# Hollow motorised rotary stage, 350 mm table

## Who needs it
Builders of inspection and assembly cells turn heavy fixtures and need the centre free for cables or a camera's view. They buy through our dealers, who mount, set up and service the stage on site with hand tools.

## What it must do
- Turn a 350 mm round table endlessly, both ways, at 20 deg/s
- Carry 62 kg, centred up to 150 mm in front of the table, lying flat or standing
- Give 100 N m working and 200 N m peak, turning up to a quarter of the time
- Stay put with the power off
- Lost motion at the table of at most 0.03 deg, resettable while the stage stays bolted down
- Find a home position
- Offer one fixed grip, good for 350 N

## What it must fit
- Existing fixtures: twelve M6 on a 280 mm circle, two 15 mm locating holes on a 138 mm circle, 85 mm bore, open right through
- Lying flat: four M14 screws, 305 x 252 mm apart
- Standing, table axis level: four M8 from below, 300 x 65 mm apart
- The 750 W, 200 V servo motor and drive that customers keep as spares: no brake, 2.4 N m at 3,000 rpm, 80 mm square flange, 70 mm pilot, four screws on 90 mm, shaft 19 x 35 mm

## Limits
- 720 mm long and 440 mm high when standing, leads not counted
- Table face at most 100 mm from the rear mounting face
- 40 kg, for a two-person lift
- Indoor workshops, 5 to 40 °C, dry dust; no grease on the fixtures
- Earth connection to EN 60204-1

## Business
- 120 a year
- Works cost at most EUR 2,800, without motor and drive

The designer's answer:

## What the load asks for

Standing, the payload weighs 62 x 9.81 = 608 N and hangs 150 mm in front of the table. If the main bearing's middle lies 56.5 mm behind the table's face, it sees 608 x 0.2065 = 126 N m of tilt. Lying flat, it sees 608 N of thrust.

The table turns at 3.3 rpm, so 100 N m is only 35 W. The customers' motor has power to spare. What I need is a ratio of 900 from its 3,000 rpm, and a way to hold the table without a brake.

## Holding still without a brake

A spur or belt drive can be turned back by the load, so it would need a brake. A torque motor round the bore needs one too, and ignores the customers' spare motor. A worm with one start does both jobs.

I make the wheel nearly as large as the table: 180 teeth of module 1.75, 315 mm at the pitch circle. With a 31 mm worm the axes lie 173 mm apart. The lead angle is atan(1.75/31) = 3.2°, which holds at any friction above 0.053. At the same centres, 288 teeth of module 1 would need a 58 mm worm with a lead of 1°. At a friction of 0.1 its efficiency falls from 34 to 14 %.

The motor could drive the worm directly, but not comfortably. A dry start at a friction of 0.17, with about 7 N m of seal drag, asks 679 N x 15.5 mm x tan 13.5° = 2.5 N m, and the motor is rated at 2.4. A bought 5:1 planetary reducer in line brings that to 0.5 N m and completes the 900:1. Its 8 arcmin of backlash shrinks 180 times at the table.

The drive measures 454 mm from the mesh to the motor's end. Upright beside the table it would break the 440 mm height by itself, so it runs along the foot. A bar there holds the worm and takes the four M8 screws.

## One bearing in the depth

Two thin 120 mm ball bearings are 32 mm wide together. Only 12 mm of the allowed depth is left over my 88, so they would stand 5 mm apart, which is no base for a tilting moment. One crossed roller ring, 120 x 180 x 25, takes thrust, radial load and tilt. The payload loads it with 608 + 2 x 126/0.1485 = 2.3 kN against a rating of 100 kN.

The bore sets its size, not the load: the spindle needs room for M5 clamp screws between the 85 mm bore and the bearing. A 150 mm bearing bore would add at least 1.2 kg of spindle steel along the seat alone.

Both bearing seats are 0.3 mm shallower than the ring, so the clamp rings press on the bearing and not on the parts round it.

## A mesh that closes in place

At the wheel's pitch radius 0.03° is 0.08 mm. I cut the teeth with 0.14 mm of backlash so that they always assemble; on fixed centres that would miss the target. The worm therefore runs in a carrier inside the bar. Two push and two pull screws move it on a guide pin, and four flange bolts lock it. Taking up 0.14 mm needs 0.14/(2 tan 20°) = 0.19 mm of the 0.5 mm travel, and the rest, up to the teeth's tip clearance of 0.44 mm, is for wear.

The screw heads lie in recesses of the bar's foot and rear face. A 10 mm spanner slides in from the rear when the stage stands and from the foot when it lies flat, so it stays bolted down.

Two angular contact bearings, a matched preloaded pair, hold the worm endways. Without preload, 0.02 mm of float would cost 0.007° at the table. The far bearing floats. A cross-slide coupling follows the carrier's travel and bears 9 N m.

I limit the motor to 1.1 N m in the drive. That starts 200 N m against a friction of 0.17 and puts 5.5 N m on the coupling. The rated 2.4 N m would put 12 N m on it.

## Materials and making

Housing, bar and table are 6061 aluminium, cut from plate and bar; at 120 a year a casting pattern isn't worth its cost. The table disc weighs about 4 kg, against 12 in steel, and the 40 kg limit doesn't allow that for all three. The spindle is 42CrMo4, with its bearing seat ground.

The cost aim decides the gear pair. Only the wheel's rim is bronze, shrunk and screwed on a 6 mm laser-cut steel disc. In bronze that disc would add 1.6 kg of the dear metal, even with its twelve windows. The worm is tempered 42CrMo4 with finish-cut, polished flanks, because a hardened one would need its thread ground. The price is less reserve against wear. I estimate 195 MPa on a single new tooth at 100 N m and 115 once run in, against about 220 allowed; this is still to be tested.

## Dust, grease and leads

An oiled felt strip in the table's back is squeezed from 5 to 4.3 mm against the housing and bar. Inside it, a rib runs in the housing's mouth with 1 mm of clearance. The main bearing has its own seals and is greased from a nipple on the side away from the motor. The mesh is greased through the bar's front, where a screw shuts the way.

No lead crosses the turning joint. A magnet in the wheel passes a Hall switch once a turn and gives home. The switch's lead runs in three clips behind the wheel to a nine-pin socket on the motor side. The earth strap has an M5 thread in the bar's face, left bare of anodising. Anodising insulates, so reducer plate, bar, housing and the connector box with its lid, whose notch the motor's 200 V lead passes through, must also be masked and left bare where they are joined. The model leaves only the thread bare so far.

## Order of assembly

Grease pipe, main bearing and outer clamp ring go into the housing first, then the sensor. Spindle, wheel and table are joined on the bench, lowered in from the front and clamped from behind, and the rear cover closes them in. The bar, with worm and carrier inside, comes up from below. Reducer, adapter and motor follow from the end. A dealer can change the motor alone: a plugged hole in the adapter reaches the collar on its shaft.

## Against the brief

- **Payload:** met by calculation. The bearing is far inside its rating. Standing, the two rear M8 screws between housing and bar carry 608 x 0.168/0.061/2 = 0.84 kN each, against the 21 kN proof load of a class 8.8 M8.
- **Speed:** met, 20 deg/s at 3,000 rpm.
- **Torque:** 100 N m is met at motor and coupling; tooth pressure is to be tested. At 200 N m a new tooth would pass 220 MPa, so the stage must be run in first.
- **Duty:** to be tested. The mesh loses about 70 W while turning at full load, 18 W on average.
- **Holding:** met at rest, as greased steel on bronze has a friction of about 0.1; to be tested under vibration.
- **Lost motion:** to be tested, also at 5 and 40 °C. Over that range the aluminium centres grow 173 x 35 x 0.000011 = 0.07 mm more than the gears, or 0.018° at the table, so the play to leave when setting the mesh must be worked out. It can be reset while bolted down.
- **Home:** provided; repeatability to be tested.
- **Grip:** met, 93 MPa at mid-span under 350 N, where 6061-T6 yields at about 240.
- **Fixtures, mountings, motor:** met.
- **Size:** met, 640.5 mm long over the grease nipple, 398 high, 88 from rear face to table.
- **Mass:** about 35 kg by estimate, motor included, to be weighed.
- **Dust and grease:** to be tested.
- **Earth:** continuity across the joints is to be tested once they are bare. The metal itself is ample: the lid's narrow end, beside its screw, has (13 - 3.4) x 1.2 = 11.5 mm² of aluminium, worth about 4 mm² of copper, against 0.75 in the motor's lead.
- **Cost:** not costed; every piece must be priced against the EUR 2,800 before release. The bronze rim, the unground worm thread, the plate housing and the bought reducer serve it.

There are four weak spots, and all stay open:

- There is no slip clutch, so the manual has the dealer set the drive's limit before the first run. Even then, at a friction of 0.1, a jammed table can see about 340 N m. At the rim that is 340/0.175 = 1.9 kN, enough to crush a hand. The manual therefore calls for an interlocked guard round the turning work that stops the drive, at a distance worked out from the measured stopping time.
- Work wider than 344 mm must clear the pointer, which stands 3.5 mm in front of the face from a radius of 172 mm. I have yet to ask buyers how wide their fixtures are; for wider ones the pointer must go back behind the face.
- Work that reaches beyond a radius of 178 mm must also clear the grease screw, 14 mm in front. If fixtures reach that far, a sunk set screw must replace it.
- The sensor's plug is behind the rear cover, so a stage that lies flat must be unbolted to reach it. The plug has to move within reach from outside, unless the dealers, still to be asked, agree to the unbolting.

The model has no guard, because its size depends on the user's work; the builder of the cell adds it.

design.py (build123d, millimetres) builds the pieces and their assembly, and ends with product, the parts list, where each made piece names the folder of its shop programs. Its other words: bodies: what moves as one, the first standing still; joins: how the copies of a body hold; joints: a tree, each at 0 in the pose drawn; couples: gears, screws, belts and cables; cables: drawn only; order: each copy with the way it comes from, and how far; show: about six seconds of the product at work; stands: false if it is held, hung or bolted down; mounted: what a wall, door or bench holds; carries: the load of its use; yearly: how many are made in a year; spec: the ratings, loads, sizes and flows of such a product; drives: what moves each axis; tools: tool points with their payload; unit: two parts of one bought reducer or screw. Part 1 of 3:

FILE: design.py
"""Hollow motorised rotary stage: 350 mm table, 180:1 worm, 5:1 planetary reducer, 750 W servo motor."""

import math
from dataclasses import dataclass

from build123d import *


# Depths (y) run from the table's face to the base face; x runs along the worm toward the motor.
# Pieces round the table's axis have their origin in its face, pieces of the drive on the worm's axis under the mesh.
X, Y, Z = Vector(1, 0, 0), Vector(0, 1, 0), Vector(0, 0, 1)

# ---- Worm pair: a throated wheel, and a lead angle of 3.2 degrees, which locks itself
# At 100 N m the flanks carry 677 N along the face: a mean 195 MPa on a single new tooth and 115 once run in, where the bronze bears 220 against a polished, tempered worm.
MODULE, TEETH, PRESSURE_ANGLE = 1.75, 180, 20
WORM_PITCH_D, WORM_LENGTH = 31, 50  # one start, right hand
BACKLASH = 0.14  # as cut; the mesh screws take it up with 0.2 of their travel
CROWN = 0.015  # off each flank at the wheel's faces, so that the teeth bear inside them with the worm 0.1 off their middle
ROOT_CORNER = 0.15  # how far the wheel's flanks draw in under the worm's tip
LEAD = math.pi * MODULE
LEAD_ANGLE = math.degrees(math.atan(MODULE / WORM_PITCH_D))
WORM_TIP_D, WORM_ROOT_D = WORM_PITCH_D + 2 * MODULE, WORM_PITCH_D - 2.5 * MODULE
WHEEL_PITCH_D = MODULE * TEETH
WHEEL_D, THROAT_R, HOB_TIP_R = WHEEL_PITCH_D + 6, WORM_PITCH_D / 2 - MODULE, WORM_TIP_D / 2 + MODULE / 4
CENTRES = (WHEEL_PITCH_D + WORM_PITCH_D) / 2
WORM_Y, WORM_Z = 45, 41
AXIS_Z = WORM_Z + CENTRES
TABLE_TURN = 8

# ---- Table and spindle
TABLE_D, TABLE_T, BORE_D, TABLE_LIP = 350, 17, 85, 6
FIXTURE_CIRCLE, FIXTURE_COUNT, LOCATING_CIRCLE, LOCATING_D = 280, 12, 138, 15
RIB_INNER_D, RIB_OUTER_D, RIB_Y = 314, 322, 21  # labyrinth
FELT_CIRCLE, FELT_W, FELT_T, FELT_GROOVE = 338, 6, 5, 3.3  # a soft, oiled felt strip outside it wipes the housing's face, squeezed by a seventh
TICKS, TICK_D, TICK_DEPTH, TICK_SHORT, TICK_LONG = 72, 1.5, 0.3, 3.5, 5.5  # the rim's scale
PILOT_PLAY = 0.02  # off each spigot
NOSE_D, FLANGE_D, FLANGE_Y, WHEEL_PILOT_D, TAIL_D = 100, 170, 27, 132, 92
REGISTER_Y, RELIEF_D = 23, 86  # the bore locates the user's work as far as this step
FLANGE_CIRCLE = 152

# ---- Wheel: a bronze rim on a steel centre
CENTRE_D, CENTRE_T, WINDOW_D, WINDOW_CIRCLE, WINDOWS = 286, 6, 46, 213, 12
CENTRE_Y = FLANGE_Y + CENTRE_T
RIM_GRIP = 0.08  # the rim is hobbed on its seat and shrunk on at 80 C, so it runs true without setting
WHEEL_FACE, RIM_LIP, RIM_HUB_D, RIM_BORE_D, RIM_WEB, RIM_BACK_D, RIM_CIRCLE = 14, 3, 295, 258, 10, 294, 272
TEETH_FROM, TEETH_TO = WORM_Y - WHEEL_FACE / 2, WORM_Y + WHEEL_FACE / 2
MAGNET_D, MAGNET_T, MAGNET_R = 4, 3, 151

# ---- Main bearing, its clamp rings and the rear cover
MAIN_BORE, MAIN_D, MAIN_B, MAIN_Y, MAIN_PITCH, MAIN_ROLLER = 120, 180, 25, 44, 148.5, 9.5  # crossed roller ring
MAIN_GROOVE_W, MAIN_GROOVE_DEPTH = 3.5, 2  # its grease groove
MAIN_LAND_D, MAIN_SEAL_D, MAIN_SEAL_T, MAIN_SEAL_SUNK, MAIN_SEAL_GRIP = 142, 158, 1.2, 0.3, 0.5  # its two seals, whose lips are smaller than their lands by the grip
RING_Y, RING_T, RING_NIP = MAIN_Y + MAIN_B, 8, 0.3  # both seats are shallower than the bearing: 0.13 to 0.35, with its width at 0/-0.12 and a seat within 0.05
PIPE_D, PIPE_BORE, PIPE_PLAY, PIPE_Y, PIPE_GAP = 8, 5, 0.1, 57.5, 2  # the grease pipe crosses the cavity behind the wheel, from the free side to that groove
NIPPLE_D, NIPPLE_THREAD, NIPPLE_FLATS, NIPPLE_HEX, NIPPLE_OUT = 6, 5.5, 7, 3, 10.5  # DIN 71412 A
INNER_RING_D, INNER_CIRCLE, OUTER_RING_BORE, OUTER_RING_D, OUTER_CIRCLE = 134, 106, 164, 212, 196
COVER_D, COVER_T, COVER_SUNK, COVER_CIRCLE, COVER_GAP = 236, 4, 0.2, 223, 0.5
TONGUE_ANGLE, TONGUE_R, TONGUE_W, PLUG_WAY_D = -40, 136, 40, 32  # the cover's tongue shuts the way to the sensor's plug

# ---- Housing
HALF_WIDTH, HOUSING_TOP, HOUSING_FOOT, HOUSING_CORNER, HOUSING_Y, BASE_Y, EDGE = 176, 176, 136, 30, 18, 88, 0.8
MOUNT_X, MOUNT_UPPER, MOUNT_LOWER = 152.5, 135, -117
CAVITY_D, CAVITY_Y, MOUTH_X = 324, 74, 93
HUB_D, HUB_Y, HUB_FOOT_D, HUB_FOOT_Y, SHOULDER_D = 212, 38, 234, 62, 166
COVER_Y = BASE_Y - COVER_SUNK - COVER_T

# ---- Worm bar and carrier, about the worm's axis
BAR_FRONT, BAR_REAR, BAR_TOP, BAR_CHAMFER, SCOOP_D = 3 - WORM_Y, BASE_Y - WORM_Y, CENTRES - HOUSING_FOOT, 5, 353
CARRIER_FAR, CARRIER_NEAR, CARRIER_FRONT, CARRIER_REAR, CARRIER_BOTTOM, CARRIER_TOP = -65, 82.5, -23, 28, -24, 27
TROUGH_X, TROUGH_GAP, POCKET_R, FELT_LEAD_IN = 109, 1, 10.5, 1
END_POCKET_X, END_POCKET_HALF, END_WALL, SHAFT_WAY_HALF = 124, 25, 10, 11
ROOM_D, WHEEL_WAY_D, MESH_X, MESH_Z, MESH_Y, MESH_R = 36.5, 323, 48, 9, 9.5, 6.5
# The bolts that set and lock the mesh lie in a recess of each mounting face. A 10 mm spanner slides in between the bar and the
# machine, from the rear if the stage stands and from the foot if it lies, so the backlash is reset while it stays bolted down.
RECESS_X, REAR_RECESS, FOOT_RECESS, FOOT_RECESS_Y = 100, 8.5, 7, 7
LOCK_UPPER, LOCK_LOWER, LOCK_SLOT, LOCK_TRAVEL = (46, 19), (20, -18), 6.6, 1  # x and z; staggered for the spanner's swing
MESH_SCREW_Y, PULL_X, PUSH_X, PUSH_L = 21, 34, 58, 12
PUSH_SINK = 10  # a deep countersink takes the thread's run-out under each push screw's head
GUIDE_W, GUIDE_REACH, GUIDE_DEPTH, GUIDE_L = 8.1, 8, 12, 16  # an open slot, so that the pin lets the carrier seat on the rear wall
BOLT_X, BOLT_YS, BAR_DOWEL_X = 117, (27, 79), 135
GREASE_Z, EARTH_X, EARTH_Z = -11, -97, 2
FOOT_X, FOOT_YS = 150, (13, 78)  # for upright mounting

# ---- Worm shaft, bearings and coupling
FLOAT_BORE, FLOAT_D, FLOAT_B, FLOAT_X = 15, 35, 11, -61  # 6202
FLOAT_JOURNAL = FLOAT_BORE + 0.01  # m5
THRUST_BORE, THRUST_D, THRUST_B, THRUST_X = 17, 40, 12, 56  # two 7203, back to back, ground to be preloaded when their rings are clamped together
CLIP_GROOVE_D, CLIP_GROOVE_W, CLIP_T = 14.3, 1.1, 1  # DIN 471
SPACER_D, SPACER_X, NUT_X, NUT_D, NUT_B = 22, THRUST_X + 2 * THRUST_B, 91, 28, 9
NECK_D, THREAD_FROM, THREAD_TO, STUB_D, WORM_FAR, WORM_NEAR = 24, 90.5, 102, 14, -64, 144
KEY_B, KEY_L, KEY_DEPTH, KEY_X = 5, 12, 3, 135  # DIN 6885
CAP_SIDE, CAP_R, CAP_T, CAP_BORE, END_CAP_T, CAP_SCREW_Y, CAP_SCREW_Z = 46, 5, 7, 33, 4, 18, 17
CAP_GAP = 0.5  # under the cap's flange, so that its spigot clamps the thrust bearings
SEAL_D, SEAL_B, SEAL_SEAT, SEAL_LEAD_IN, SPACER_NOSE_D, SPACER_NOSE = 35, 7, 7.5, 0.5, 19.6, 3.3  # DIN 3760
COUPLING_D, COUPLING_HUB, COUPLING_GAP, COUPLING_FLOAT, TENON_W, TENON_H = 40, 17, 16, 0.5, 10, 7  # cross-slide: it follows the carrier's whole travel

# ---- Reducer plate, reducer, adapter and motor
PLATE_X, PLATE_CONE_D, PLATE_CONE_ANGLE, PLATE_BORE, PLATE_SCREW_Y, PLATE_SCREW_Z, PLATE_DOWEL_Y = 200, 85, 30, 44, 35, 29, 33
REDUCER_D, RING_FROM, RING_TO, REDUCER_END, PLUG_X = 80, 217, 281, 293, 275
REDUCER_PILOT_D, REDUCER_PILOT, REDUCER_CIRCLE, OUTPUT_D, OUTPUT_KEY = 60, 3, 70, 20, 6  # round 80 gearbox face
SUN_TEETH, PLANET_TEETH, PLANET_MODULE, PLANETS, PLANET_FROM, PLANET_TO, PLANET_PIN_D = 18, 27, 0.8, 3, 241, 259, 8
RING_TEETH = SUN_TEETH + 2 * PLANET_TEETH
PLANET_ORBIT = PLANET_MODULE * (SUN_TEETH + PLANET_TEETH) / 2
ADAPTER_BORE, ADAPTER_CIRCLE, COLLAR_D, COLLAR_X, COLLAR_B = 46, 59, 38, 296.5, 12
ADAPTER_CONE_X, CORNER_D, ACCESS_X, ACCESS_Y, BREATHER_X, BREATHER_OFF = 310, 106, 301, -14, 326.5, -23
MOTOR_X, MOTOR_SIDE, MOTOR_FLANGE_X, MOTOR_BODY_X, MOTOR_END, MOTOR_FLAT, MOTOR_HOLLOW_R = 330, 80, 338, 431, 454, 24, 7
MOTOR_PILOT_D, MOTOR_PILOT, MOTOR_CIRCLE, MOTOR_SHAFT_D, MOTOR_SHAFT = 70, 3, 90, 19, 35  # 80 servo flange
STATOR_D, STATOR_BORE, STATOR_FROM, STATOR_TO, SLOTS = 70, 42, 360, 404, 12
SHIELD_X, SEAM_W, SEAM_DEPTH = 409, 0.6, 0.4
BOSS_CIRCLE, BOSS_D, HUMP_L, HUMP_W, HUMP_H, HUMP_SEAT_D, HUMP_SEAT, HUMP_SCREW_X, HUMP_SCREW_Y = 73, 7.6, 20, 32, 5, 8, 2.5, 438, 2
POWER_X, ENCODER_X, LEAD_D = 400, 417, 6
SOCKET_T, PLUG_T, PLUG_L, PLUG_W = 3, 9, 13, 26

# ---- Handle, pointer, sensor and connector box
HANDLE_Y, HANDLE_W, HANDLE_OUT, HANDLE_BAR, HANDLE_HALF, HANDLE_GAP, HANDLE_FOOT, HANDLE_SCREW_Z = 53, 20, 40, 6, 72, 52, 16, 62
POINTER_W, POINTER_T, POINTER_FRONT, POINTER_GAP, POINTER_END, POINTER_LIP, POINTER_BEVEL, POINTER_SCREW_YS = 15, 3, -3.5, 1.5, 50, 4, 2, (27, 42)
SENSOR_X, SENSOR_Y, HOLDER_L, HOLDER_W, HOLDER_T, HOLDER_GRIP = -87, 63, 50, 34, 8, 8
HOLDER_SCREW_XS = (-16, 20)  # unequal, so that the holder can be screwed down one way round only
STEM_HOLE, STEM_D, STEM_L, STEM_FLAT = 18, 17.5, 46, 4.4
BOARD_W, BOARD_L, BOARD_T, BOARD_DROP, BOARD_SCREW_YS, HEADER_Y, HEADER_PITCH = 12, 46, 1.6, 45, (18, 4), -16, 2
HALL_Y = math.sqrt(MAGNET_R**2 - SENSOR_X**2) - HOUSING_TOP + BOARD_DROP
SENSOR_LEAD_D, SENSOR_LEAD_R, CLIP_ANGLES, CLIP_REACH = 4, 124, (285, 215, 145), 10
BOX_Y, BOX_Z, BOX_W, BOX_L, BOX_H, BOX_ROOF, BOX_STEP, BOX_NOTCH_X, BOX_NOTCH_Z = 50, 85, 35, 81, 50, 30, 13, 18, 14
BOX_BROW, BOX_SLOPE = 34, 25  # its roof rises from the front toward the lid
BOX_WALL, BOX_FLOOR, BOX_CEILING, BOX_LEAD_Z, LID_T = 4, 3, 31, 24, 1.2
DSUB_Y, DSUB_DOWN, DSUB_SCREWS, DSUB_CUT, DSUB_CUT_R = 19, 34.5, 25, (20, 11), 3  # D-sub 9


# ---------------------------------------------------------------- holes
PITCH = {3: 0.5, 4: 0.7, 5: 0.8, 6: 1, 8: 1.25}
TAP_DRILL = {3: 2.5, 4: 3.3, 5: 4.2, 6: 5, 8: 6.8}
POINT = math.tan(math.radians(31))  # a 118 degree drill point's height over its radius
MOUTH = 0.3  # lead-in of tapped and reamed holes


@dataclass
class Holes:
    """Like holes that enter a face at these points, along way. kind: drill, tap or ream."""

    at: list
    way: Vector
    d: float
    depth: float
    kind: str = "drill"
    through: bool = False
    seat: tuple = (0, 0)  # counterbore: diameter, depth
    sink: float = 0  # countersink

    @property
    def drill_d(self):
        return {"drill": self.d, "tap": TAP_DRILL.get(self.d), "ream": round(round(self.d, 1) - (0.15 if self.d < 13 else 0.25), 2)}[self.kind]

    @property
    def drill_depth(self):
        return self.depth + (0 if self.through else {"drill": 0, "tap": 2.5 * PITCH.get(self.d, 0), "ream": 1.5}[self.kind])

    @property
    def mouth_d(self):
        return self.sink or (self.d + 2 * MOUTH if self.kind != "drill" else 0)

    def places(self, down=None):
        """A place in each hole, with z pointing out of it: on the screw's seat, or so far down."""
        down = self.seat[1] if down is None else down
        return [Location(Plane(Vector(p) + self.way * down, z_dir=-self.way)) for p in self.at]


def section(rows, axis=Axis.Y):
    """Half the section of a round piece from rows of (diameter, place on the axis, chamfer)."""
    with BuildSketch() as half:
        Polygon(*[(d / 2, s) if axis == Axis.Y else (s, d / 2) for d, s in chamfered(rows)], align=None)
    return half.sketch


def chamfered(rows):
    """The rows with each chamfered corner made into two."""
    out = []
    for before, row, after in zip(rows[-1:] + rows[:-1], rows, rows[1:] + rows[:1]):
        if len(row) == 2:
            out.append(row)
            continue
        for other in (before, after):
            part = row[2] / math.hypot((other[0] - row[0]) / 2, other[1] - row[1])
            out.append((row[0] + (other[0] - row[0]) * part, row[1] + (other[1] - row[1]) * part))
    return out


def drill(*groups):
    """Takes groups of holes out of the part that is being built."""
    for h in groups:
        if h.seat[0]:
            rows = [(0, 0), (h.seat[0], 0), h.seat, (h.d, h.seat[1])]
        elif h.mouth_d:
            rows = [(0, 0), (h.mouth_d, 0), (h.d, (h.mouth_d - h.d) / 2)]
        else:
            rows = [(0, 0), (h.d, 0)]
        rows.append((h.d, h.depth))
        if h.drill_depth > h.depth:
            rows += [(h.drill_d, h.depth), (h.drill_d, h.drill_depth)]
        rows.append((0, h.drill_depth + (0 if h.through else POINT * h.drill_d / 2)))
        tool = Solid.revolve(section(rows).face(), 360, Axis.Y).rotate(Axis.X, -90)
        with Locations(*h.places(0)):
            add(tool, mode=Mode.SUBTRACT)


def about_y(d, count, y, first=0):
    """Points on a circle round the table's axis, clockwise from the top."""
    return [(d / 2 * math.sin(a), y, d / 2 * math.cos(a)) for a in (math.radians(first + 360 * k / count) for k in range(count))]


def about_x(d, count, x, first=0):
    """Points on a circle round the worm's axis, from the rear over the top."""
    return [(x, d / 2 * math.cos(a), d / 2 * math.sin(a)) for a in (math.radians(first + 360 * k / count) for k in range(count))]


def corners(x, y, z):
    return [(x, i * y, k * z) for i, k in ((1, 1), (-1, 1), (-1, -1), (1, -1))]


def depth_plane(y):
    """A sketch plane of x and z at that depth; its normal points to the front."""
    return Plane.XZ.offset(-y)


def table_screws_at(y):
    return about_y(FLANGE_CIRCLE, 8, y, 22.5)


def wheel_screws_at(y):
    return about_y(FLANGE_CIRCLE, 4, y, 45)


def table_dowels_at(y):
    return about_y(FLANGE_CIRCLE, 2, y, 90)


def rim_screws_at(y):
    return about_y(RIM_CIRCLE, 8, y)


def rim_dowels_at(y):
    return about_y(RIM_CIRCLE, 2, y, 112.5)


# A dowel's hole is under size in the piece that keeps it, and over size in the piece that comes off it.
# Where a pilot or another dowel locates that piece, the dowel only clocks it and backs up its screws, and its hole is wider
GRIP, SLIP, CLOCK = 0.03, 0.02, 0.2


def clocking_holes(points, way, depth, through=False):
    return Holes(points, way, 6 + CLOCK, depth, through=through, sink=7)


def dowel_pair(points, way, depth):
    """The first hole locates the piece, and the second clocks it."""
    return Holes(points[:1], way, 6 + SLIP, depth, "ream"), clocking_holes(points[1:], way, depth)


def tongue(y, width):
    """The rear cover's tongue, or its recess."""
    with BuildSketch(depth_plane(y)) as flat:
        with PolarLocations(TONGUE_R - TONGUE_W / 2, 1, 90 - TONGUE_ANGLE):
            SlotCenterToCenter(TONGUE_W, width)
    return flat.sketch


DSUB_FACE = Plane(origin=(BOX_ROOF + DSUB_DOWN * math.sqrt(0.5), DSUB_Y, BOX_H - DSUB_DOWN * math.sqrt(0.5)), x_dir=Y, z_dir=X + Z)


# ---------------------------------------------------------------- the turning link
TABLE_ROWS = [(BORE_D, 0, 1), (TABLE_D, 0, 1), (TABLE_D, TABLE_T, 0.5), (RIB_OUTER_D, TABLE_T), (RIB_OUTER_D, RIB_Y, 0.5), (RIB_INNER_D, RIB_Y, 0.5),
              (RIB_INNER_D, TABLE_T), (NOSE_D, TABLE_T, 0.8), (NOSE_D, TABLE_LIP), (BORE_D, TABLE_LIP, 0.3)]
FIXTURE_HOLES = Holes(about_y(FIXTURE_CIRCLE, FIXTURE_COUNT, 0), Y, 6, 11, "tap")
LOCATING_HOLES = Holes(about_y(LOCATING_CIRCLE, 2, 0), Y, LOCATING_D, TABLE_T, "ream", True)
TABLE_THREADS = Holes(table_screws_at(TABLE_T), -Y, 6, 11, "tap")
TABLE_DOWEL_HOLES = clocking_holes(table_dowels_at(TABLE_T), -Y, 9.5)
TICK_CIRCLE = TABLE_D + TICK_D - 2 * TICK_DEPTH
FELT_Y = TABLE_T - FELT_GROOVE


def make_table():
    with BuildPart() as table:
        revolve(section(TABLE_ROWS), Axis.Y)
        with BuildSketch(depth_plane(TABLE_T)):  # the felt's groove
            Circle((FELT_CIRCLE + FELT_W) / 2)
            Circle((FELT_CIRCLE - FELT_W) / 2, mode=Mode.SUBTRACT)
        extrude(amount=FELT_GROOVE, mode=Mode.SUBTRACT)
        drill(FIXTURE_HOLES, LOCATING_HOLES, TABLE_THREADS, TABLE_DOWEL_HOLES)
        for count, length in ((TICKS, TICK_SHORT), (FIXTURE_COUNT, TICK_LONG)):
            with BuildSketch(depth_plane(0)):
                with PolarLocations(TICK_CIRCLE / 2, count):
                    Circle(TICK_D / 2)
            extrude(amount=-length, mode=Mode.SUBTRACT)
    return table.part


NOSE_Y, SEAT_END, TAIL_END = TABLE_LIP + 0.2, RING_Y - RING_NIP, BASE_Y - 0.5
SPINDLE_ROWS = [(BORE_D, NOSE_Y, 0.5), (NOSE_D - PILOT_PLAY, NOSE_Y, 0.8), (NOSE_D - PILOT_PLAY, TABLE_T), (FLANGE_D, TABLE_T, 0.5), (FLANGE_D, FLANGE_Y, 0.5),
                (WHEEL_PILOT_D - PILOT_PLAY, FLANGE_Y), (WHEEL_PILOT_D - PILOT_PLAY, MAIN_Y, 0.8), (MAIN_BORE, MAIN_Y), (MAIN_BORE, SEAT_END, 1),
                (TAIL_D, SEAT_END), (TAIL_D, TAIL_END, 0.5), (RELIEF_D, TAIL_END, 0.5), (RELIEF_D, REGISTER_Y + 0.5), (BORE_D, REGISTER_Y)]
FLANGE_HOLES = Holes(table_screws_at(TABLE_T), Y, 6.6, FLANGE_Y - TABLE_T, through=True)
FLANGE_THREADS = Holes(wheel_screws_at(TABLE_T), Y, 6, FLANGE_Y - TABLE_T, "tap", True)
FLANGE_DOWEL_HOLES = Holes(table_dowels_at(TABLE_T), Y, 6 - GRIP, FLANGE_Y - TABLE_T, "ream", True)
INNER_THREADS = Holes(about_y(INNER_CIRCLE, 8, SEAT_END), -Y, 5, 10, "tap")


def make_spindle():
    with BuildPart() as spindle:
        revolve(section(SPINDLE_ROWS), Axis.Y)
        drill(FLANGE_HOLES, FLANGE_THREADS, FLANGE_DOWEL_HOLES, INNER_THREADS)
    return spindle.part


RIM_Y, WEB_Y = CENTRE_Y - RIM_LIP, CENTRE_Y + RIM_WEB
CENTRE_ROWS = [(WHEEL_PILOT_D, FLANGE_Y, 0.8), (CENTRE_D - 1, FLANGE_Y, 0.3), (CENTRE_D - 1, RIM_Y - 0.7), (CENTRE_D + RIM_GRIP, RIM_Y - 0.1), (CENTRE_D + RIM_GRIP, CENTRE_Y, 0.5), (WHEEL_PILOT_D, CENTRE_Y, 0.3)]
CENTRE_TABLE_HOLES = Holes(table_screws_at(CENTRE_Y), -Y, 6.6, CENTRE_T, through=True)
CENTRE_WHEEL_HOLES = Holes(wheel_screws_at(CENTRE_Y), -Y, 6.6, CENTRE_T, through=True)
CENTRE_RIM_HOLES = Holes(rim_screws_at(FLANGE_Y), Y, 6.6, CENTRE_T, through=True)
CENTRE_DOWEL_HOLES = clocking_holes(table_dowels_at(CENTRE_Y) + rim_dowels_at(CENTRE_Y), -Y, CENTRE_T, True)
WINDOW_PLACES = about_y(WINDOW_CIRCLE, WINDOWS, FLANGE_Y)


def make_wheel_centre():
    with BuildPart() as centre:
        revolve(section(CENTRE_ROWS), Axis.Y)
        drill(Holes(WINDOW_PLACES, Y, WINDOW_D, CENTRE_T, through=True), CENTRE_TABLE_HOLES, CENTRE_WHEEL_HOLES, CENTRE_RIM_HOLES, CENTRE_DOWEL_HOLES)
    return centre.part


RIM_ROWS = [(CENTRE_D, RIM_Y, 0.5), (RIM_HUB_D, RIM_Y, 0.5), (RIM_HUB_D, TEETH_FROM), (WHEEL_D, TEETH_FROM), (WHEEL_D, TEETH_TO),
            (RIM_BACK_D, TEETH_TO, 0.3), (RIM_BACK_D, WEB_Y), (RIM_BORE_D, WEB_Y, 0.5), (RIM_BORE_D, CENTRE_Y, 0.5), (CENTRE_D, CENTRE_Y)]
RIM_THREADS = Holes(rim_screws_at(CENTRE_Y), Y, 6, RIM_WEB, "tap", True)
RIM_DOWEL_HOLES = Holes(rim_dowels_at(CENTRE_Y), Y, 6 - GRIP, RIM_WEB, "ream", True)
HOME_ANGLE = math.degrees(math.asin(SENSOR_X / MAGNET_R))  # the magnet faces the Hall switch when the zero tick is under the pointer
MAGNET_HOLE = Holes(about_y(2 * MAGNET_R, 1, TEETH_TO, HOME_ANGLE), -Y, MAGNET_D + 0.1, MAGNET_T)


def wheel_flank(off, side, r):
    """The point of the wheel that the worm's flank touches at its radius r, so far off the wheel's middle plane; the gap lies at the bottom."""
    slope, pitch_r, height = math.tan(math.radians(PRESSURE_ANGLE)), WORM_PITCH_D / 2, math.sqrt(r**2 - off**2)
    half = (LEAD / 2 + BACKLASH) / 2 + CROWN * (2 * off / WHEEL_FACE) ** 2 - (r - pitch_r) * slope
    on_worm = side * half - MODULE / 2 * math.asin(off / r)
    in_mesh = (pitch_r - height) / (MODULE / 2 * off / r**2 - side * slope * height / r)
    return Vector(in_mesh, WORM_Y + off, height - CENTRES).rotate(Axis.Y, math.degrees((in_mesh - on_worm) / (WHEEL_PITCH_D / 2)))


def wheel_root_r(off):
    return CENTRES - math.sqrt(HOB_TIP_R**2 - off**2)


def tooth_gap(off):
    """The section of one gap, with the round corners of its root."""
    radii = (WORM_ROOT_D / 2, WORM_PITCH_D / 2, WORM_TIP_D / 2)
    down, up = [wheel_flank(off, -1, r) for r in radii], [wheel_flank(off, 1, r) for r in reversed(radii)]
    left, right = (Vector(p.X + side * ROOT_CORNER, p.Y, -wheel_root_r(off)) for p, side in ((down[-1], 1), (up[0], -1)))
    root = Edge.make_bezier(down[-1], left, left, right, right, up[0])
    return Wire([Edge.make_three_point_arc(*down), root, Edge.make_three_point_arc(*up), Edge.make_line(up[-1], down[0])])


def make_wheel_rim():
    gap = Solid.make_loft([tooth_gap((WHEEL_FACE + 1) * k / 6) for k in range(-3, 4)])
    with BuildPart() as rim:
        with BuildSketch():
            add(section(RIM_ROWS))
            with Locations((CENTRES, WORM_Y)):  # the throat
                Circle(THROAT_R, mode=Mode.SUBTRACT)
        revolve(axis=Axis.Y)
        drill(RIM_THREADS, RIM_DOWEL_HOLES, MAGNET_HOLE)
        with Locations(*[Rot(0, 360 * k / TEETH, 0) for k in range(TEETH)]):
            add(gap, mode=Mode.SUBTRACT, clean=False)
    return rim.part


INNER_RING_ROWS = [(TAIL_D + 0.1, RING_Y, 0.8), (INNER_RING_D, RING_Y, 0.5), (INNER_RING_D, RING_Y + RING_T, 0.5), (TAIL_D + 0.1, RING_Y + RING_T, 0.5)]
INNER_RING_HOLES = Holes(about_y(INNER_CIRCLE, 8, RING_Y + RING_T), -Y, 5.5, RING_T, through=True)


def make_inner_clamp_ring():
    with BuildPart() as ring:
        revolve(section(INNER_RING_ROWS), Axis.Y)
        drill(INNER_RING_HOLES)
    return ring.part


# ---------------------------------------------------------------- housing and covers
OUTER_RING_ROWS = [(OUTER_RING_BORE, RING_Y, 0.5), (OUTER_RING_D - 0.2, RING_Y, 0.8), (OUTER_RING_D - 0.2, RING_Y + RING_T, 0.5), (OUTER_RING_BORE, RING_Y + RING_T, 0.5)]
OUTER_RING_HOLES = Holes(about_y(OUTER_CIRCLE, 12, RING_Y + RING_T, 15), -Y, 5.5, RING_T, through=True)


def make_outer_clamp_ring():
    with BuildPart() as ring:
        revolve(section(OUTER_RING_ROWS), Axis.Y)
        drill(OUTER_RING_HOLES)
    return ring.part


COVER_HOLES = Holes(about_y(COVER_CIRCLE, 8, COVER_Y + COVER_T, 22.5), -Y, 4.5, COVER_T, through=True, sink=9.2)


def make_rear_cover():
    with BuildPart() as cover:
        with BuildSketch(depth_plane(COVER_Y)):
            Circle(COVER_D / 2)
            Circle(TAIL_D / 2 + COVER_GAP, mode=Mode.SUBTRACT)
        extrude(amount=-COVER_T)
        extrude(tongue(COVER_Y, TONGUE_W), COVER_T, dir=Y)
        drill(COVER_HOLES)
    return cover.part


HOUSING_OUTLINE = [(-HALF_WIDTH, -HOUSING_FOOT), (HALF_WIDTH, -HOUSING_FOOT), (HALF_WIDTH, HOUSING_TOP - HOUSING_CORNER), (HALF_WIDTH - HOUSING_CORNER, HOUSING_TOP),
                   (HOUSING_CORNER - HALF_WIDTH, HOUSING_TOP), (-HALF_WIDTH, HOUSING_TOP - HOUSING_CORNER)]
SEAT_ROWS = [(COVER_D + 1, BASE_Y), (COVER_D + 1, COVER_Y), (OUTER_RING_D, COVER_Y, 0.5), (OUTER_RING_D, SEAT_END), (MAIN_D, SEAT_END, 1), (MAIN_D, MAIN_Y),
             (SHOULDER_D, MAIN_Y, 0.5), (SHOULDER_D, HUB_Y)]
MOUNT_HOLES = Holes([(i * MOUNT_X, HOUSING_Y, z) for i, z in ((1, MOUNT_UPPER), (-1, MOUNT_UPPER), (-1, MOUNT_LOWER), (1, MOUNT_LOWER))], Y, 15.5, BASE_Y - HOUSING_Y, through=True, seat=(22, 30))  # for M14
OUTER_THREADS = Holes(about_y(OUTER_CIRCLE, 12, SEAT_END, 15), -Y, 5, 14, "tap")
COVER_THREADS = Holes(about_y(COVER_CIRCLE, 8, COVER_Y, 22.5), -Y, 4, 8, "tap")
BAR_THREADS = Holes([(i * BOLT_X, y, -HOUSING_FOOT) for i in (-1, 1) for y in BOLT_YS], Z, 8, 14, "tap")
HOUSING_DOWEL_HOLES = dowel_pair([(i * BAR_DOWEL_X, BOLT_YS[1], -HOUSING_FOOT) for i in (1, -1)], Z, 10)
HANDLE_THREADS = Holes([(HALF_WIDTH, HANDLE_Y, k * HANDLE_SCREW_Z) for k in (-1, 1)], -X, 6, 14, "tap")
POINTER_THREADS = Holes([(0, y, HOUSING_TOP) for y in POINTER_SCREW_YS], -Z, 3, 7, "tap")
HOLDER_THREADS = Holes([(SENSOR_X + x, SENSOR_Y, HOUSING_TOP) for x in HOLDER_SCREW_XS], -Z, 4, 10, "tap")
STEM_WAY = Holes([(SENSOR_X, SENSOR_Y, HOUSING_TOP)], -Z, STEM_HOLE, 47, through=True, sink=STEM_HOLE + 1)
PLUG_WAY = Holes(about_y(2 * TONGUE_R, 1, COVER_Y, TONGUE_ANGLE), -Y, PLUG_WAY_D, COVER_Y - CAVITY_Y, through=True)
BOX_SCREW_YS = (DSUB_Y - 7, DSUB_Y + 7)
BOX_THREADS = Holes([(HALF_WIDTH, BOX_Y + y, BOX_Z + BOX_LEAD_Z - AXIS_Z) for y in BOX_SCREW_YS], -X, 3, 8, "tap")
LEAD_WAY = Holes([(HALF_WIDTH, BOX_Y + DSUB_Y, BOX_Z + BOX_LEAD_Z - AXIS_Z)], -X, 6, 55, through=True, sink=7)
PIPE_WAY = Holes([(-HALF_WIDTH, PIPE_Y, 0)], X, PIPE_D + PIPE_PLAY, HALF_WIDTH - MAIN_D / 2 + 0.5, through=True, sink=9)  # through the side wall and the hub
CLIP_THREADS = Holes([about_y(2 * (SENSOR_LEAD_R + CLIP_REACH), 1, CAVITY_Y, a)[0] for a in CLIP_ANGLES], Y, 4, 8.5, "tap")


def make_housing():
    with BuildPart() as housing:
        with BuildSketch(depth_plane(HOUSING_Y)):
            Polygon(*HOUSING_OUTLINE, align=None)
        extrude(amount=HOUSING_Y - BASE_Y)
        faces = housing.faces().sort_by(Axis.Y)
        chamfer([e for e in faces[0].edges() + faces[-1].edges() if e.center().Z > -HOUSING_FOOT + 1], EDGE)
        # the wheel's cavity, round the bearing's hub
        revolve(section([(0, HOUSING_Y), (CAVITY_D, HOUSING_Y), (CAVITY_D, CAVITY_Y), (HUB_FOOT_D, CAVITY_Y), (HUB_FOOT_D, HUB_FOOT_Y), (HUB_D, HUB_FOOT_Y), (HUB_D, HUB_Y), (0, HUB_Y)]), Axis.Y, mode=Mode.SUBTRACT)
        with BuildSketch(depth_plane(HOUSING_Y)):  # its mouth toward the worm
            with Locations((0, -HOUSING_FOOT)):
                Rectangle(2 * MOUTH_X, 16)
        extrude(amount=HOUSING_Y - CAVITY_Y, mode=Mode.SUBTRACT)
        revolve(section([(0, BASE_Y), *SEAT_ROWS, (0, HUB_Y)]), Axis.Y, mode=Mode.SUBTRACT)
        extrude(tongue(COVER_Y, TONGUE_W + 1), BASE_Y - COVER_Y, dir=Y, mode=Mode.SUBTRACT)
        drill(MOUNT_HOLES, OUTER_THREADS, COVER_THREADS, BAR_THREADS, *HOUSING_DOWEL_HOLES, HANDLE_THREADS, POINTER_THREADS, HOLDER_THREADS, STEM_WAY, PLUG_WAY, BOX_THREADS, LEAD_WAY, PIPE_WAY, CLIP_THREADS)
    return housing.part


PIPE_L = HALF_WIDTH - MAIN_D / 2 - PIPE_GAP
NIPPLE_HOLE = Holes([(0, 0, 0)], -Z, NIPPLE_D, 8, "tap")


def make_grease_pipe():
    """Its outer end lies on z = 0, flush with the housing's side."""
    with BuildPart() as pipe:
        with BuildSketch():
            Circle(PIPE_D / 2)
            Circle(PIPE_BORE / 2, mode=Mode.SUBTRACT)
        extrude(amount=-PIPE_L)
        drill(NIPPLE_HOLE)
    return pipe.part


# ---------------------------------------------------------------- worm bar and carrier
TROUGH_FRONT, TROUGH_FLOOR = CARRIER_FRONT - TROUGH_GAP, CARRIER_BOTTOM - TROUGH_GAP
RECESS_Y, RECESS_Z = BAR_REAR - REAR_RECESS, FOOT_RECESS - WORM_Z
BAR_FLOOR = TROUGH_FLOOR - RECESS_Z
BAR_BOLT_HOLES = Holes([(x, y - WORM_Y, -WORM_Z) for x, y, _ in BAR_THREADS.at], Z, 9, WORM_Z + BAR_TOP, through=True, seat=(15, 10))
BAR_DOWEL_HOLES = Holes([(i * BAR_DOWEL_X, BOLT_YS[1] - WORM_Y, BAR_TOP) for i in (-1, 1)], -Z, 6 - GRIP, 12, "ream")
PULL_HOLES = Holes([(i * PULL_X, MESH_SCREW_Y, RECESS_Z) for i in (-1, 1)], Z, 6.6, BAR_FLOOR, through=True)
PUSH_THREADS = Holes([(i * PUSH_X, MESH_SCREW_Y, RECESS_Z) for i in (-1, 1)], Z, 6, BAR_FLOOR, "tap", True, sink=PUSH_SINK)
GUIDE_HOLE = Holes([(0, MESH_SCREW_Y, RECESS_Z)], Z, 8 - GRIP, BAR_FLOOR, "ream", True)
FOOT_THREADS = Holes([(i * FOOT_X, y - WORM_Y, -WORM_Z) for i in (-1, 1) for y in FOOT_YS], Z, 8, 16, "tap")
GREASE_THREAD = Holes([(0, BAR_FRONT, GREASE_Z)], Y, 6, TROUGH_FRONT - BAR_FRONT, "tap", True)
EARTH_THREAD = Holes([(EARTH_X, BAR_FRONT, EARTH_Z)], Y, 5, 10, "tap")  # blind, and left bare of anodising, for the earth strap
PLATE_THREADS = Holes(corners(HALF_WIDTH, PLATE_SCREW_Y, PLATE_SCREW_Z), -X, 5, 12, "tap")
BAR_END_DOWEL_HOLES = Holes([(HALF_WIDTH, i * PLATE_DOWEL_Y, 0) for i in (-1, 1)], -X, 6 - GRIP, 12, "ream")
LOCK_PLACES = [(i * x, z) for x, z in (LOCK_UPPER, LOCK_LOWER) for i in (1, -1)]


def make_worm_bar():
    with BuildPart() as bar:
        with BuildSketch(Plane.YZ):
            Polygon((BAR_FRONT + BAR_CHAMFER, -WORM_Z), (BAR_REAR, -WORM_Z), (BAR_REAR, BAR_TOP), (BAR_FRONT, BAR_TOP), (BAR_FRONT, BAR_CHAMFER - WORM_Z), align=None)
        extrude(amount=HALF_WIDTH, both=True)
        with BuildSketch(Plane.XY.offset(BAR_TOP)):  # the carrier's trough
            with Locations((0, (TROUGH_FRONT + CARRIER_REAR) / 2)):
                RectangleRounded(2 * TROUGH_X, CARRIER_REAR - TROUGH_FRONT, POCKET_R)
        extrude(amount=TROUGH_FLOOR - BAR_TOP, mode=Mode.SUBTRACT)
        with BuildSketch(Plane.XY.offset(BAR_TOP)):  # the coupling's room, and a pocket that lightens the far end
            with Locations((END_POCKET_X, 0)):
                RectangleRounded(HALF_WIDTH, 2 * END_POCKET_HALF, POCKET_R, align=(Align.MIN, Align.CENTER))
            with Locations((-END_POCKET_X, 0)):
                RectangleRounded(HALF_WIDTH - END_WALL - END_POCKET_X, 2 * END_POCKET_HALF, POCKET_R, align=(Align.MAX, Align.CENTER))
        extrude(amount=-END_POCKET_HALF - BAR_TOP, mode=Mode.SUBTRACT)
        with BuildSketch(Plane.XY.offset(BAR_TOP)):  # the worm shaft's way between them
            with Locations((BOLT_X, 0)):
                Rectangle(END_POCKET_X - TROUGH_X + 2, 2 * SHAFT_WAY_HALF)
        extrude(amount=-SHAFT_WAY_HALF - BAR_TOP, mode=Mode.SUBTRACT)
        for d, to in ((SCOOP_D, HOUSING_Y - WORM_Y), (CAVITY_D, CARRIER_FRONT)):  # room for the table and its rib
            with BuildSketch(depth_plane(BAR_FRONT)):
                with Locations((0, CENTRES)):
                    Circle(d / 2)
            extrude(amount=BAR_FRONT - to, mode=Mode.SUBTRACT)
        with BuildSketch(depth_plane(HOUSING_Y - WORM_Y + FELT_LEAD_IN)):  # the lead-in by which the bar slides under the felt
            with Locations((0, CENTRES)):
                Circle(CAVITY_D / 2)
        extrude(amount=FELT_LEAD_IN, taper=-45, mode=Mode.SUBTRACT)
        with BuildSketch(Plane.XY.offset(BAR_TOP)):  # the spanner's recess in the rear face
            with Locations((0, RECESS_Y)):
                Rectangle(2 * RECESS_X, REAR_RECESS, align=(Align.CENTER, Align.MIN))
        extrude(amount=-BAR_TOP - WORM_Z, mode=Mode.SUBTRACT)
        with BuildSketch(Plane.XY.offset(-WORM_Z)):  # and that in the foot
            with Locations((0, FOOT_RECESS_Y)):
                RectangleRounded(2 * RECESS_X, BAR_REAR + POCKET_R, POCKET_R, align=(Align.CENTER, Align.MIN))
        extrude(amount=FOOT_RECESS, mode=Mode.SUBTRACT)
        with BuildSketch(depth_plane(RECESS_Y)):
            with Locations(*LOCK_PLACES):
                SlotCenterToCenter(LOCK_TRAVEL, LOCK_SLOT, rotation=90)
        extrude(amount=RECESS_Y - CARRIER_REAR, mode=Mode.SUBTRACT)
        drill(BAR_BOLT_HOLES, BAR_DOWEL_HOLES, PULL_HOLES, PUSH_THREADS, GUIDE_HOLE, FOOT_THREADS, GREASE_THREAD, EARTH_THREAD, PLATE_THREADS, BAR_END_DOWEL_HOLES)
    return bar.part


FLOAT_SEAT_X = FLOAT_X + FLOAT_B + 1
LOCK_THREADS = Holes([(x, CARRIER_REAR, z) for x, z in LOCK_PLACES], -Y, 6, 11.5, "tap")
PULL_THREADS = Holes([(x, y, CARRIER_BOTTOM) for x, y, _ in PULL_HOLES.at], Z, 6, 12, "tap")
GREASE_WAY = Holes([(0, CARRIER_FRONT, GREASE_Z)], Y, 3, 10, through=True)  # takes a grease gun's needle, and the grease screw's tip shuts it
CAP_THREADS = Holes(corners(CARRIER_NEAR, CAP_SCREW_Y, CAP_SCREW_Z), -X, 4, 10.5, "tap")
END_CAP_THREADS = Holes(corners(CARRIER_FAR, CAP_SCREW_Y, CAP_SCREW_Z), X, 4, 9.5, "tap")
CARRIER_BORE_ROWS = [(0, CARRIER_NEAR), (THRUST_D + 1.6, CARRIER_NEAR), (THRUST_D, CARRIER_NEAR - 0.8), (THRUST_D, THRUST_X), (ROOM_D, THRUST_X), (ROOM_D, FLOAT_SEAT_X),
                     (FLOAT_D, FLOAT_SEAT_X), (FLOAT_D, CARRIER_FAR), (0, CARRIER_FAR)]


def make_worm_carrier():
    with BuildPart() as carrier:
        with Locations((CARRIER_FAR, CARRIER_FRONT, CARRIER_BOTTOM)):
            Box(CARRIER_NEAR - CARRIER_FAR, CARRIER_REAR - CARRIER_FRONT, CARRIER_TOP - CARRIER_BOTTOM, align=Align.MIN)
        revolve(section(CARRIER_BORE_ROWS, Axis.X), Axis.X, mode=Mode.SUBTRACT)
        with BuildSketch(depth_plane(CARRIER_FRONT)):  # the wheel's way to the worm
            with Locations((0, CENTRES)):
                Circle(WHEEL_WAY_D / 2)
            with Locations((0, MESH_Z)):
                RectangleRounded(2 * MESH_X, 2 * CARRIER_TOP, MESH_R, align=(Align.CENTER, Align.MIN))
        extrude(amount=CARRIER_FRONT - MESH_Y, mode=Mode.SUBTRACT)
        with BuildSketch(depth_plane(CARRIER_REAR)):  # the guide pin's slot
            with Locations((0, CARRIER_BOTTOM)):
                SlotCenterToCenter(2 * GUIDE_REACH, GUIDE_W, rotation=90)
        extrude(amount=GUIDE_DEPTH, mode=Mode.SUBTRACT)
        drill(LOCK_THREADS, PULL_THREADS, GREASE_WAY, CAP_THREADS, END_CAP_THREADS)
    return carrier.part


CAP_FROM = CARRIER_NEAR + CAP_GAP
CAP_X, SEAL_LEAD_ANGLE = CAP_FROM + CAP_T, 30
SPIGOT_ROWS = [(0, SPACER_X), (THRUST_D - 0.05, SPACER_X, 0.4), (THRUST_D - 0.05, CAP_FROM), (0, CAP_FROM)]
SEAL_ROWS = [(0, SPACER_X), (CAP_BORE, SPACER_X), (CAP_BORE, CAP_X - SEAL_SEAT), (SEAL_D, CAP_X - SEAL_SEAT), (SEAL_D, CAP_X - SEAL_LEAD_IN / math.tan(math.radians(SEAL_LEAD_ANGLE))),
             (SEAL_D + 2 * SEAL_LEAD_IN, CAP_X), (0, CAP_X)]
CAP_HOLES = Holes(corners(CAP_X, CAP_SCREW_Y, CAP_SCREW_Z), -X, 4.5, CAP_T, through=True)
END_CAP_HOLES = Holes(corners(CARRIER_FAR - END_CAP_T, CAP_SCREW_Y, CAP_SCREW_Z), X, 4.5, END_CAP_T, through=True)


def make_bearing_cap():
    with BuildPart() as cap:
        with BuildSketch(Plane.YZ.offset(CAP_FROM)):
            RectangleRounded(CAP_SIDE, CAP_SIDE, CAP_R)
        extrude(amount=CAP_T)
        revolve(section(SPIGOT_ROWS, Axis.X), Axis.X)
        revolve(section(SEAL_ROWS, Axis.X), Axis.X, mode=Mode.SUBTRACT)
        drill(CAP_HOLES)
    return cap.part


def make_end_cap():
    with BuildPart() as cap:
        with BuildSketch(Plane.YZ.offset(CARRIER_FAR)):
            RectangleRounded(CAP_SIDE, CAP_SIDE, CAP_R)
        extrude(amount=-END_CAP_T)
        drill(END_CAP_HOLES)
    return cap.part


# ---------------------------------------------------------------- worm
FLOAT_SHOULDER = FLOAT_X + FLOAT_B
UNDERCUT, UNDERCUT_FLOOR, UNDERCUT_W, ROOT_R = 0.6, 1, 2.5, 0.5  # grinding reliefs: depth on the diameter, floor, width and corner
WORM_FLANK = (WORM_TIP_D - NECK_D) / 2 * math.tan(math.radians(30))
THREAD_RELIEF_D, THREAD_RELIEF_W = 15.4, 2.5
WORM_ROWS = [(0, WORM_FAR), (FLOAT_JOURNAL, WORM_FAR, 0.5), (FLOAT_JOURNAL, FLOAT_X - CLIP_GROOVE_W), (CLIP_GROOVE_D, FLOAT_X - CLIP_GROOVE_W), (CLIP_GROOVE_D, FLOAT_X), (FLOAT_JOURNAL, FLOAT_X),
             (FLOAT_JOURNAL, FLOAT_SHOULDER - UNDERCUT_W), (FLOAT_BORE - UNDERCUT, FLOAT_SHOULDER - UNDERCUT_FLOOR), (FLOAT_BORE - UNDERCUT, FLOAT_SHOULDER), (NECK_D, FLOAT_SHOULDER, 2),
             (NECK_D, -WORM_LENGTH / 2 - WORM_FLANK), (WORM_TIP_D, -WORM_LENGTH / 2), (WORM_TIP_D, WORM_LENGTH / 2), (NECK_D, WORM_LENGTH / 2 + WORM_FLANK),
             (NECK_D, THRUST_X, 1), (THRUST_BORE - UNDERCUT, THRUST_X), (THRUST_BORE - UNDERCUT, THRUST_X + UNDERCUT_FLOOR), (THRUST_BORE, THRUST_X + UNDERCUT_W),
             (THRUST_BORE, THREAD_FROM - THREAD_RELIEF_W), (THREAD_RELIEF_D, THREAD_FROM - THREAD_RELIEF_W), (THREAD_RELIEF_D, THREAD_FROM), (THRUST_BORE, THREAD_FROM),
             (THRUST_BORE, THREAD_TO, 0.8), (STUB_D - PILOT_PLAY, THREAD_TO), (STUB_D - PILOT_PLAY, WORM_NEAR, 0.5), (0, WORM_NEAR)]
GROOVE_TIP = LEAD / 2 - 2.5 * MODULE * math.tan(math.radians(PRESSURE_ANGLE))  # the thread groove's width at its root


def make_worm():
    """A tooth stands at the top at x = 0."""
    turns = math.ceil((WORM_LENGTH / 2 + WORM_FLANK) / LEAD) + 1
    depth = (WORM_TIP_D - WORM_ROOT_D) / 2 + 0.5
    wide = GROOVE_TIP / 2 + depth * math.tan(math.radians(PRESSURE_ANGLE))
    with BuildPart() as groove:
        with BuildLine() as path:
            Helix(LEAD, LEAD, WORM_ROOT_D / 2)
        with BuildSketch(Plane.XZ):
            Polygon((WORM_ROOT_D / 2, -GROOVE_TIP / 2), (WORM_ROOT_D / 2 + depth, -wide), (WORM_ROOT_D / 2 + depth, wide), (WORM_ROOT_D / 2, GROOVE_TIP / 2), align=None)
        sweep(path=path.line, is_frenet=True)
    with BuildPart() as keyway:
        with BuildSketch(Plane.XY.offset(STUB_D / 2 - KEY_DEPTH)):
            with Locations((KEY_X, 0)):
                SlotOverall(KEY_L, KEY_B)
        extrude(amount=KEY_B)
        fillet(keyway.faces().sort_by(Axis.Z)[0].edges(), ROOT_R)
    with BuildPart() as worm:
        with BuildSketch() as half:
            add(section(WORM_ROWS, Axis.X))
            for x, d in ((FLOAT_SHOULDER, FLOAT_BORE), (THRUST_X, THRUST_BORE)):
                fillet(half.vertices().sort_by_distance((x, (d - UNDERCUT) / 2, 0))[0], ROOT_R)
        revolve(axis=Axis.X)
        add(keyway.part, mode=Mode.SUBTRACT)
        for k in range(-turns, turns):
            with Locations(Plane((k * LEAD, 0, 0), x_dir=-Z, z_dir=X)):
                add(groove.part, mode=Mode.SUBTRACT, clean=False)
    return worm.part


SPACER_ROWS = [(THRUST_BORE + 0.03, SPACER_X, 0.4), (SPACER_D, SPACER_X, 0.8), (SPACER_D, NUT_X - SPACER_NOSE), (SPACER_NOSE_D, NUT_X), (THRUST_BORE + 0.03, NUT_X, 0.3)]


def make_worm_spacer():
    with BuildPart() as spacer:
        revolve(section(SPACER_ROWS, Axis.X), Axis.X)
    return spacer.part


# ---------------------------------------------------------------- reducer plate and motor adapter
PLATE_T = PLATE_X - HALF_WIDTH
PLATE_HOLES = Holes(corners(PLATE_X, PLATE_SCREW_Y, PLATE_SCREW_Z), -X, 5.5, PLATE_T, through=True, seat=(9.5, 14))
PLATE_REDUCER_HOLES = Holes(about_x(REDUCER_CIRCLE, 4, HALF_WIDTH, 45), X, 6.6, PLATE_T, through=True, seat=(11, 6.5))
PLATE_DOWEL_HOLES = dowel_pair(BAR_END_DOWEL_HOLES.at, X, 10)
PLATE_OUTLINE = [(BAR_FRONT + BAR_CHAMFER, -WORM_Z), (BAR_REAR, -WORM_Z), (BAR_REAR, BAR_TOP), (BAR_FRONT, BAR_TOP), (BAR_FRONT, BAR_CHAMFER - WORM_Z)]
PLATE_CONE = 20  # radial run of the corners' cone
PLATE_BORE_ROWS = [(REDUCER_PILOT_D + 1, PLATE_X), (REDUCER_PILOT_D + PILOT_PLAY, PLATE_X - 0.5), (REDUCER_PILOT_D + PILOT_PLAY, PLATE_X - REDUCER_PILOT - 1),
                   (PLATE_BORE, PLATE_X - REDUCER_PILOT - 1), (PLATE_BORE, HALF_WIDTH)]

def make_reducer_plate():
    foot = PLATE_X - PLATE_CONE * math.tan(math.radians(PLATE_CONE_ANGLE))
    with BuildPart() as plate:
        with BuildSketch(Plane.YZ.offset(HALF_WIDTH)):
            Polygon(*PLATE_OUTLINE, align=None)
        extrude(amount=PLATE_T)
        revolve(section([(PLATE_CONE_D, PLATE_X), (PLATE_CONE_D + 2 * PLATE_CONE, PLATE_X), (PLATE_CONE_D + 2 * PLATE_CONE, foot)], Axis.X), Axis.X, mode=Mode.SUBTRACT)
        revolve(section([(0, PLATE_X), *PLATE_BORE_ROWS, (0, HALF_WIDTH)], Axis.X), Axis.X, mode=Mode.SUBTRACT)
        drill(PLATE_HOLES, PLATE_REDUCER_HOLES, *PLATE_DOWEL_HOLES)
    return plate.part


MOTOR_RECESS_X = MOTOR_X - MOTOR_PILOT - 1
ADAPTER_ROWS = [(ADAPTER_BORE, REDUCER_END, 0.5), (REDUCER_D - 1, REDUCER_END), (CORNER_D, ADAPTER_CONE_X), (CORNER_D, MOTOR_X, 0.5),
                (MOTOR_PILOT_D + PILOT_PLAY, MOTOR_X, 0.5), (MOTOR_PILOT_D + PILOT_PLAY, MOTOR_RECESS_X), (ADAPTER_BORE, MOTOR_RECESS_X, 0.5)]
ADAPTER_HOLES = Holes(about_x(ADAPTER_CIRCLE, 4, MOTOR_RECESS_X), -X, 5.5, MOTOR_RECESS_X - REDUCER_END, through=True, seat=(9.5, MOTOR_RECESS_X - REDUCER_END - 10))
MOTOR_THREADS = Holes(about_x(MOTOR_CIRCLE, 4, MOTOR_X, 45), -X, 5, 14, "tap")
MOTOR_THREAD_WAYS = Holes(MOTOR_THREADS.at, -X, TAP_DRILL[5], MOTOR_X - REDUCER_END, through=True)
ACCESS_THREAD = Holes([(ACCESS_X, ACCESS_Y, MOTOR_SIDE / 2)], -Z, 8, 10, "tap")
ACCESS_WAY = Holes(ACCESS_THREAD.at, -Z, TAP_DRILL[8], 27, through=True)
BREATHERS = [Holes([(BREATHER_X, BREATHER_OFF, MOTOR_SIDE / 2)], -Z, 3.5, 16), Holes([(BREATHER_X, -MOTOR_SIDE / 2, BREATHER_OFF)], Y, 3.5, 16)]


def make_motor_adapter():
    with BuildPart() as adapter:
        revolve(section(ADAPTER_ROWS, Axis.X), Axis.X)
        with BuildSketch(Plane.YZ.offset(REDUCER_END)):
            Rectangle(MOTOR_SIDE, MOTOR_SIDE)
        extrude(amount=MOTOR_X - REDUCER_END, mode=Mode.INTERSECT)
        drill(ADAPTER_HOLES, MOTOR_THREAD_WAYS, MOTOR_THREADS, ACCESS_WAY, ACCESS_THREAD, *BREATHERS)
    return adapter.part


# ---------------------------------------------------------------- handle, pointer, sensor and connector box
HANDLE_OUTLINE = [(0, -HANDLE_HALF, 0), (HANDLE_FOOT, -HANDLE_HALF, 4), (HANDLE_OUT, -HANDLE_GAP - 2, 6), (HANDLE_OUT, HANDLE_GAP + 2, 6), (HANDLE_FOOT, HANDLE_HALF, 4), (0, HANDLE_HALF, 0),
                  (0, HANDLE_GAP, 0), (HANDLE_OUT - HANDLE_BAR, HANDLE_GAP, 4.5), (HANDLE_OUT - HANDLE_BAR, -HANDLE_GAP, 4.5), (0, -HANDLE_GAP, 0)]  # x, z, radius
HANDLE_HOLES = Holes([(HANDLE_OUT, 0, k * HANDLE_SCREW_Z) for k in (-1, 1)], -X, 6.6, HANDLE_OUT, through=True, seat=(11, HANDLE_OUT - 13))


def outline(points):
    """A polygon from rows of (u, v, corner radius)."""
    with BuildSketch() as flat:
        Polygon(*[p[:2] for p in points], align=None)
        for u, v, r in points:
            if r:
                fillet(flat.vertices().sort_by_distance((u, v, 0))[0], r)
    return flat.sketch


def make_handle():
    with BuildPart() as handle:
        extrude(Plane.XZ * outline(HANDLE_OUTLINE), HANDLE_W / 2, both=True)
        faces = handle.faces().sort_by(Axis.Y)
        chamfer([e for e in faces[0].edges() + faces[-1].edges() if e.center().X > 1], EDGE)
        drill(HANDLE_HOLES)
    return handle.part


POINTER_HOLES = Holes([(0, y, POINTER_T) for y in POINTER_SCREW_YS], -Z, 3.4, POINTER_T, through=True)
SIGHT_HOLE = Holes([(0, TICK_SHORT, POINTER_T)], -Z, 4, POINTER_T, through=True)  # the rim's ticks are read through it


def make_pointer():
    with BuildPart() as pointer:
        with BuildSketch(Plane.YZ):
            Polygon((POINTER_END, 0), (POINTER_END, POINTER_T), (POINTER_FRONT, POINTER_T), (POINTER_FRONT, -POINTER_LIP), (-POINTER_GAP, -POINTER_LIP), (-POINTER_GAP, 0), align=None)
        extrude(amount=POINTER_W / 2, both=True)
        chamfer(pointer.edges().filter_by(Axis.X).group_by(Axis.Z)[-1].sort_by(Axis.Y)[0], POINTER_BEVEL)
        drill(POINTER_HOLES, SIGHT_HOLE)
    return pointer.part


HOLDER_HOLES = Holes([(x, 0, HOLDER_T) for x in HOLDER_SCREW_XS], -Z, 4.5, HOLDER_T, through=True, seat=(8, 4.2))
BOARD_PILOTS = Holes([(0, -STEM_FLAT, y - BOARD_DROP) for y in BOARD_SCREW_YS], Y, 2.3, 9.5)


def make_sensor_holder():
    with BuildPart() as holder:
        with BuildSketch():
            with Locations((HOLDER_GRIP / 2, 0)):
                RectangleRounded(HOLDER_L + HOLDER_GRIP, HOLDER_W, 5)
        extrude(amount=HOLDER_T)
        with Locations((HOLDER_L / 2, 0, 1.5)):  # the groove by which it is lifted out
            Box(HOLDER_GRIP, HOLDER_W, HOLDER_T / 2, align=(Align.MIN, Align.CENTER, Align.MIN), mode=Mode.SUBTRACT)
        with BuildSketch():
            Circle(STEM_D / 2)
        extrude(amount=-STEM_L)
        chamfer(holder.edges().group_by(Axis.Z)[0], 1)
        with Locations((0, -STEM_FLAT, BOARD_L / 2 - BOARD_DROP + 1)):  # the board's bed
            Box(STEM_D, STEM_D, STEM_L, align=(Align.CENTER, Align.MAX, Align.MAX), mode=Mode.SUBTRACT)
        drill(HOLDER_HOLES, BOARD_PILOTS)
    return holder.part


BOARD_HOLE, HEADER_HOLE, BOARD_R = 3.2, 0.75, 1.5


def make_sensor_board():
    with BuildPart() as board:
        with BuildSketch():
            RectangleRounded(BOARD_W, BOARD_L, BOARD_R)
            with Locations(*[(0, y) for y in BOARD_SCREW_YS]):
                Circle(BOARD_HOLE / 2, mode=Mode.SUBTRACT)
            with Locations((0, HEADER_Y)), GridLocations(HEADER_PITCH, 0, 3, 1):
                Circle(HEADER_HOLE / 2, mode=Mode.SUBTRACT)
        extrude(amount=BOARD_T)
    return board.part


BOX_TOE = BOX_ROOF + BOX_H - BOX_STEP
BOX_OUTLINE = [(0, BOX_NOTCH_Z, 0), (BOX_NOTCH_X, BOX_NOTCH_Z, 6.5), (BOX_NOTCH_X, 0, 1), (BOX_L, 0, 2), (BOX_L, BOX_STEP, 2), (BOX_TOE, BOX_STEP, 6.5), (BOX_ROOF, BOX_H, 2), (0, BOX_H, 0)]
BOX_INSET = BOX_WALL * math.sqrt(2)
BOX_ROOM = [(BOX_WALL, BOX_NOTCH_Z + BOX_FLOOR, 4.5), (BOX_NOTCH_X + 12, BOX_NOTCH_Z + BOX_FLOOR, 3), (BOX_NOTCH_X + 12, BOX_WALL, 4.5), (BOX_ROOF + BOX_H - BOX_INSET - BOX_WALL, BOX_WALL, 4.5),
            (BOX_ROOF + BOX_H - BOX_INSET - BOX_CEILING, BOX_CEILING, 4.5), (BOX_WALL, BOX_CEILING, 4.5)]
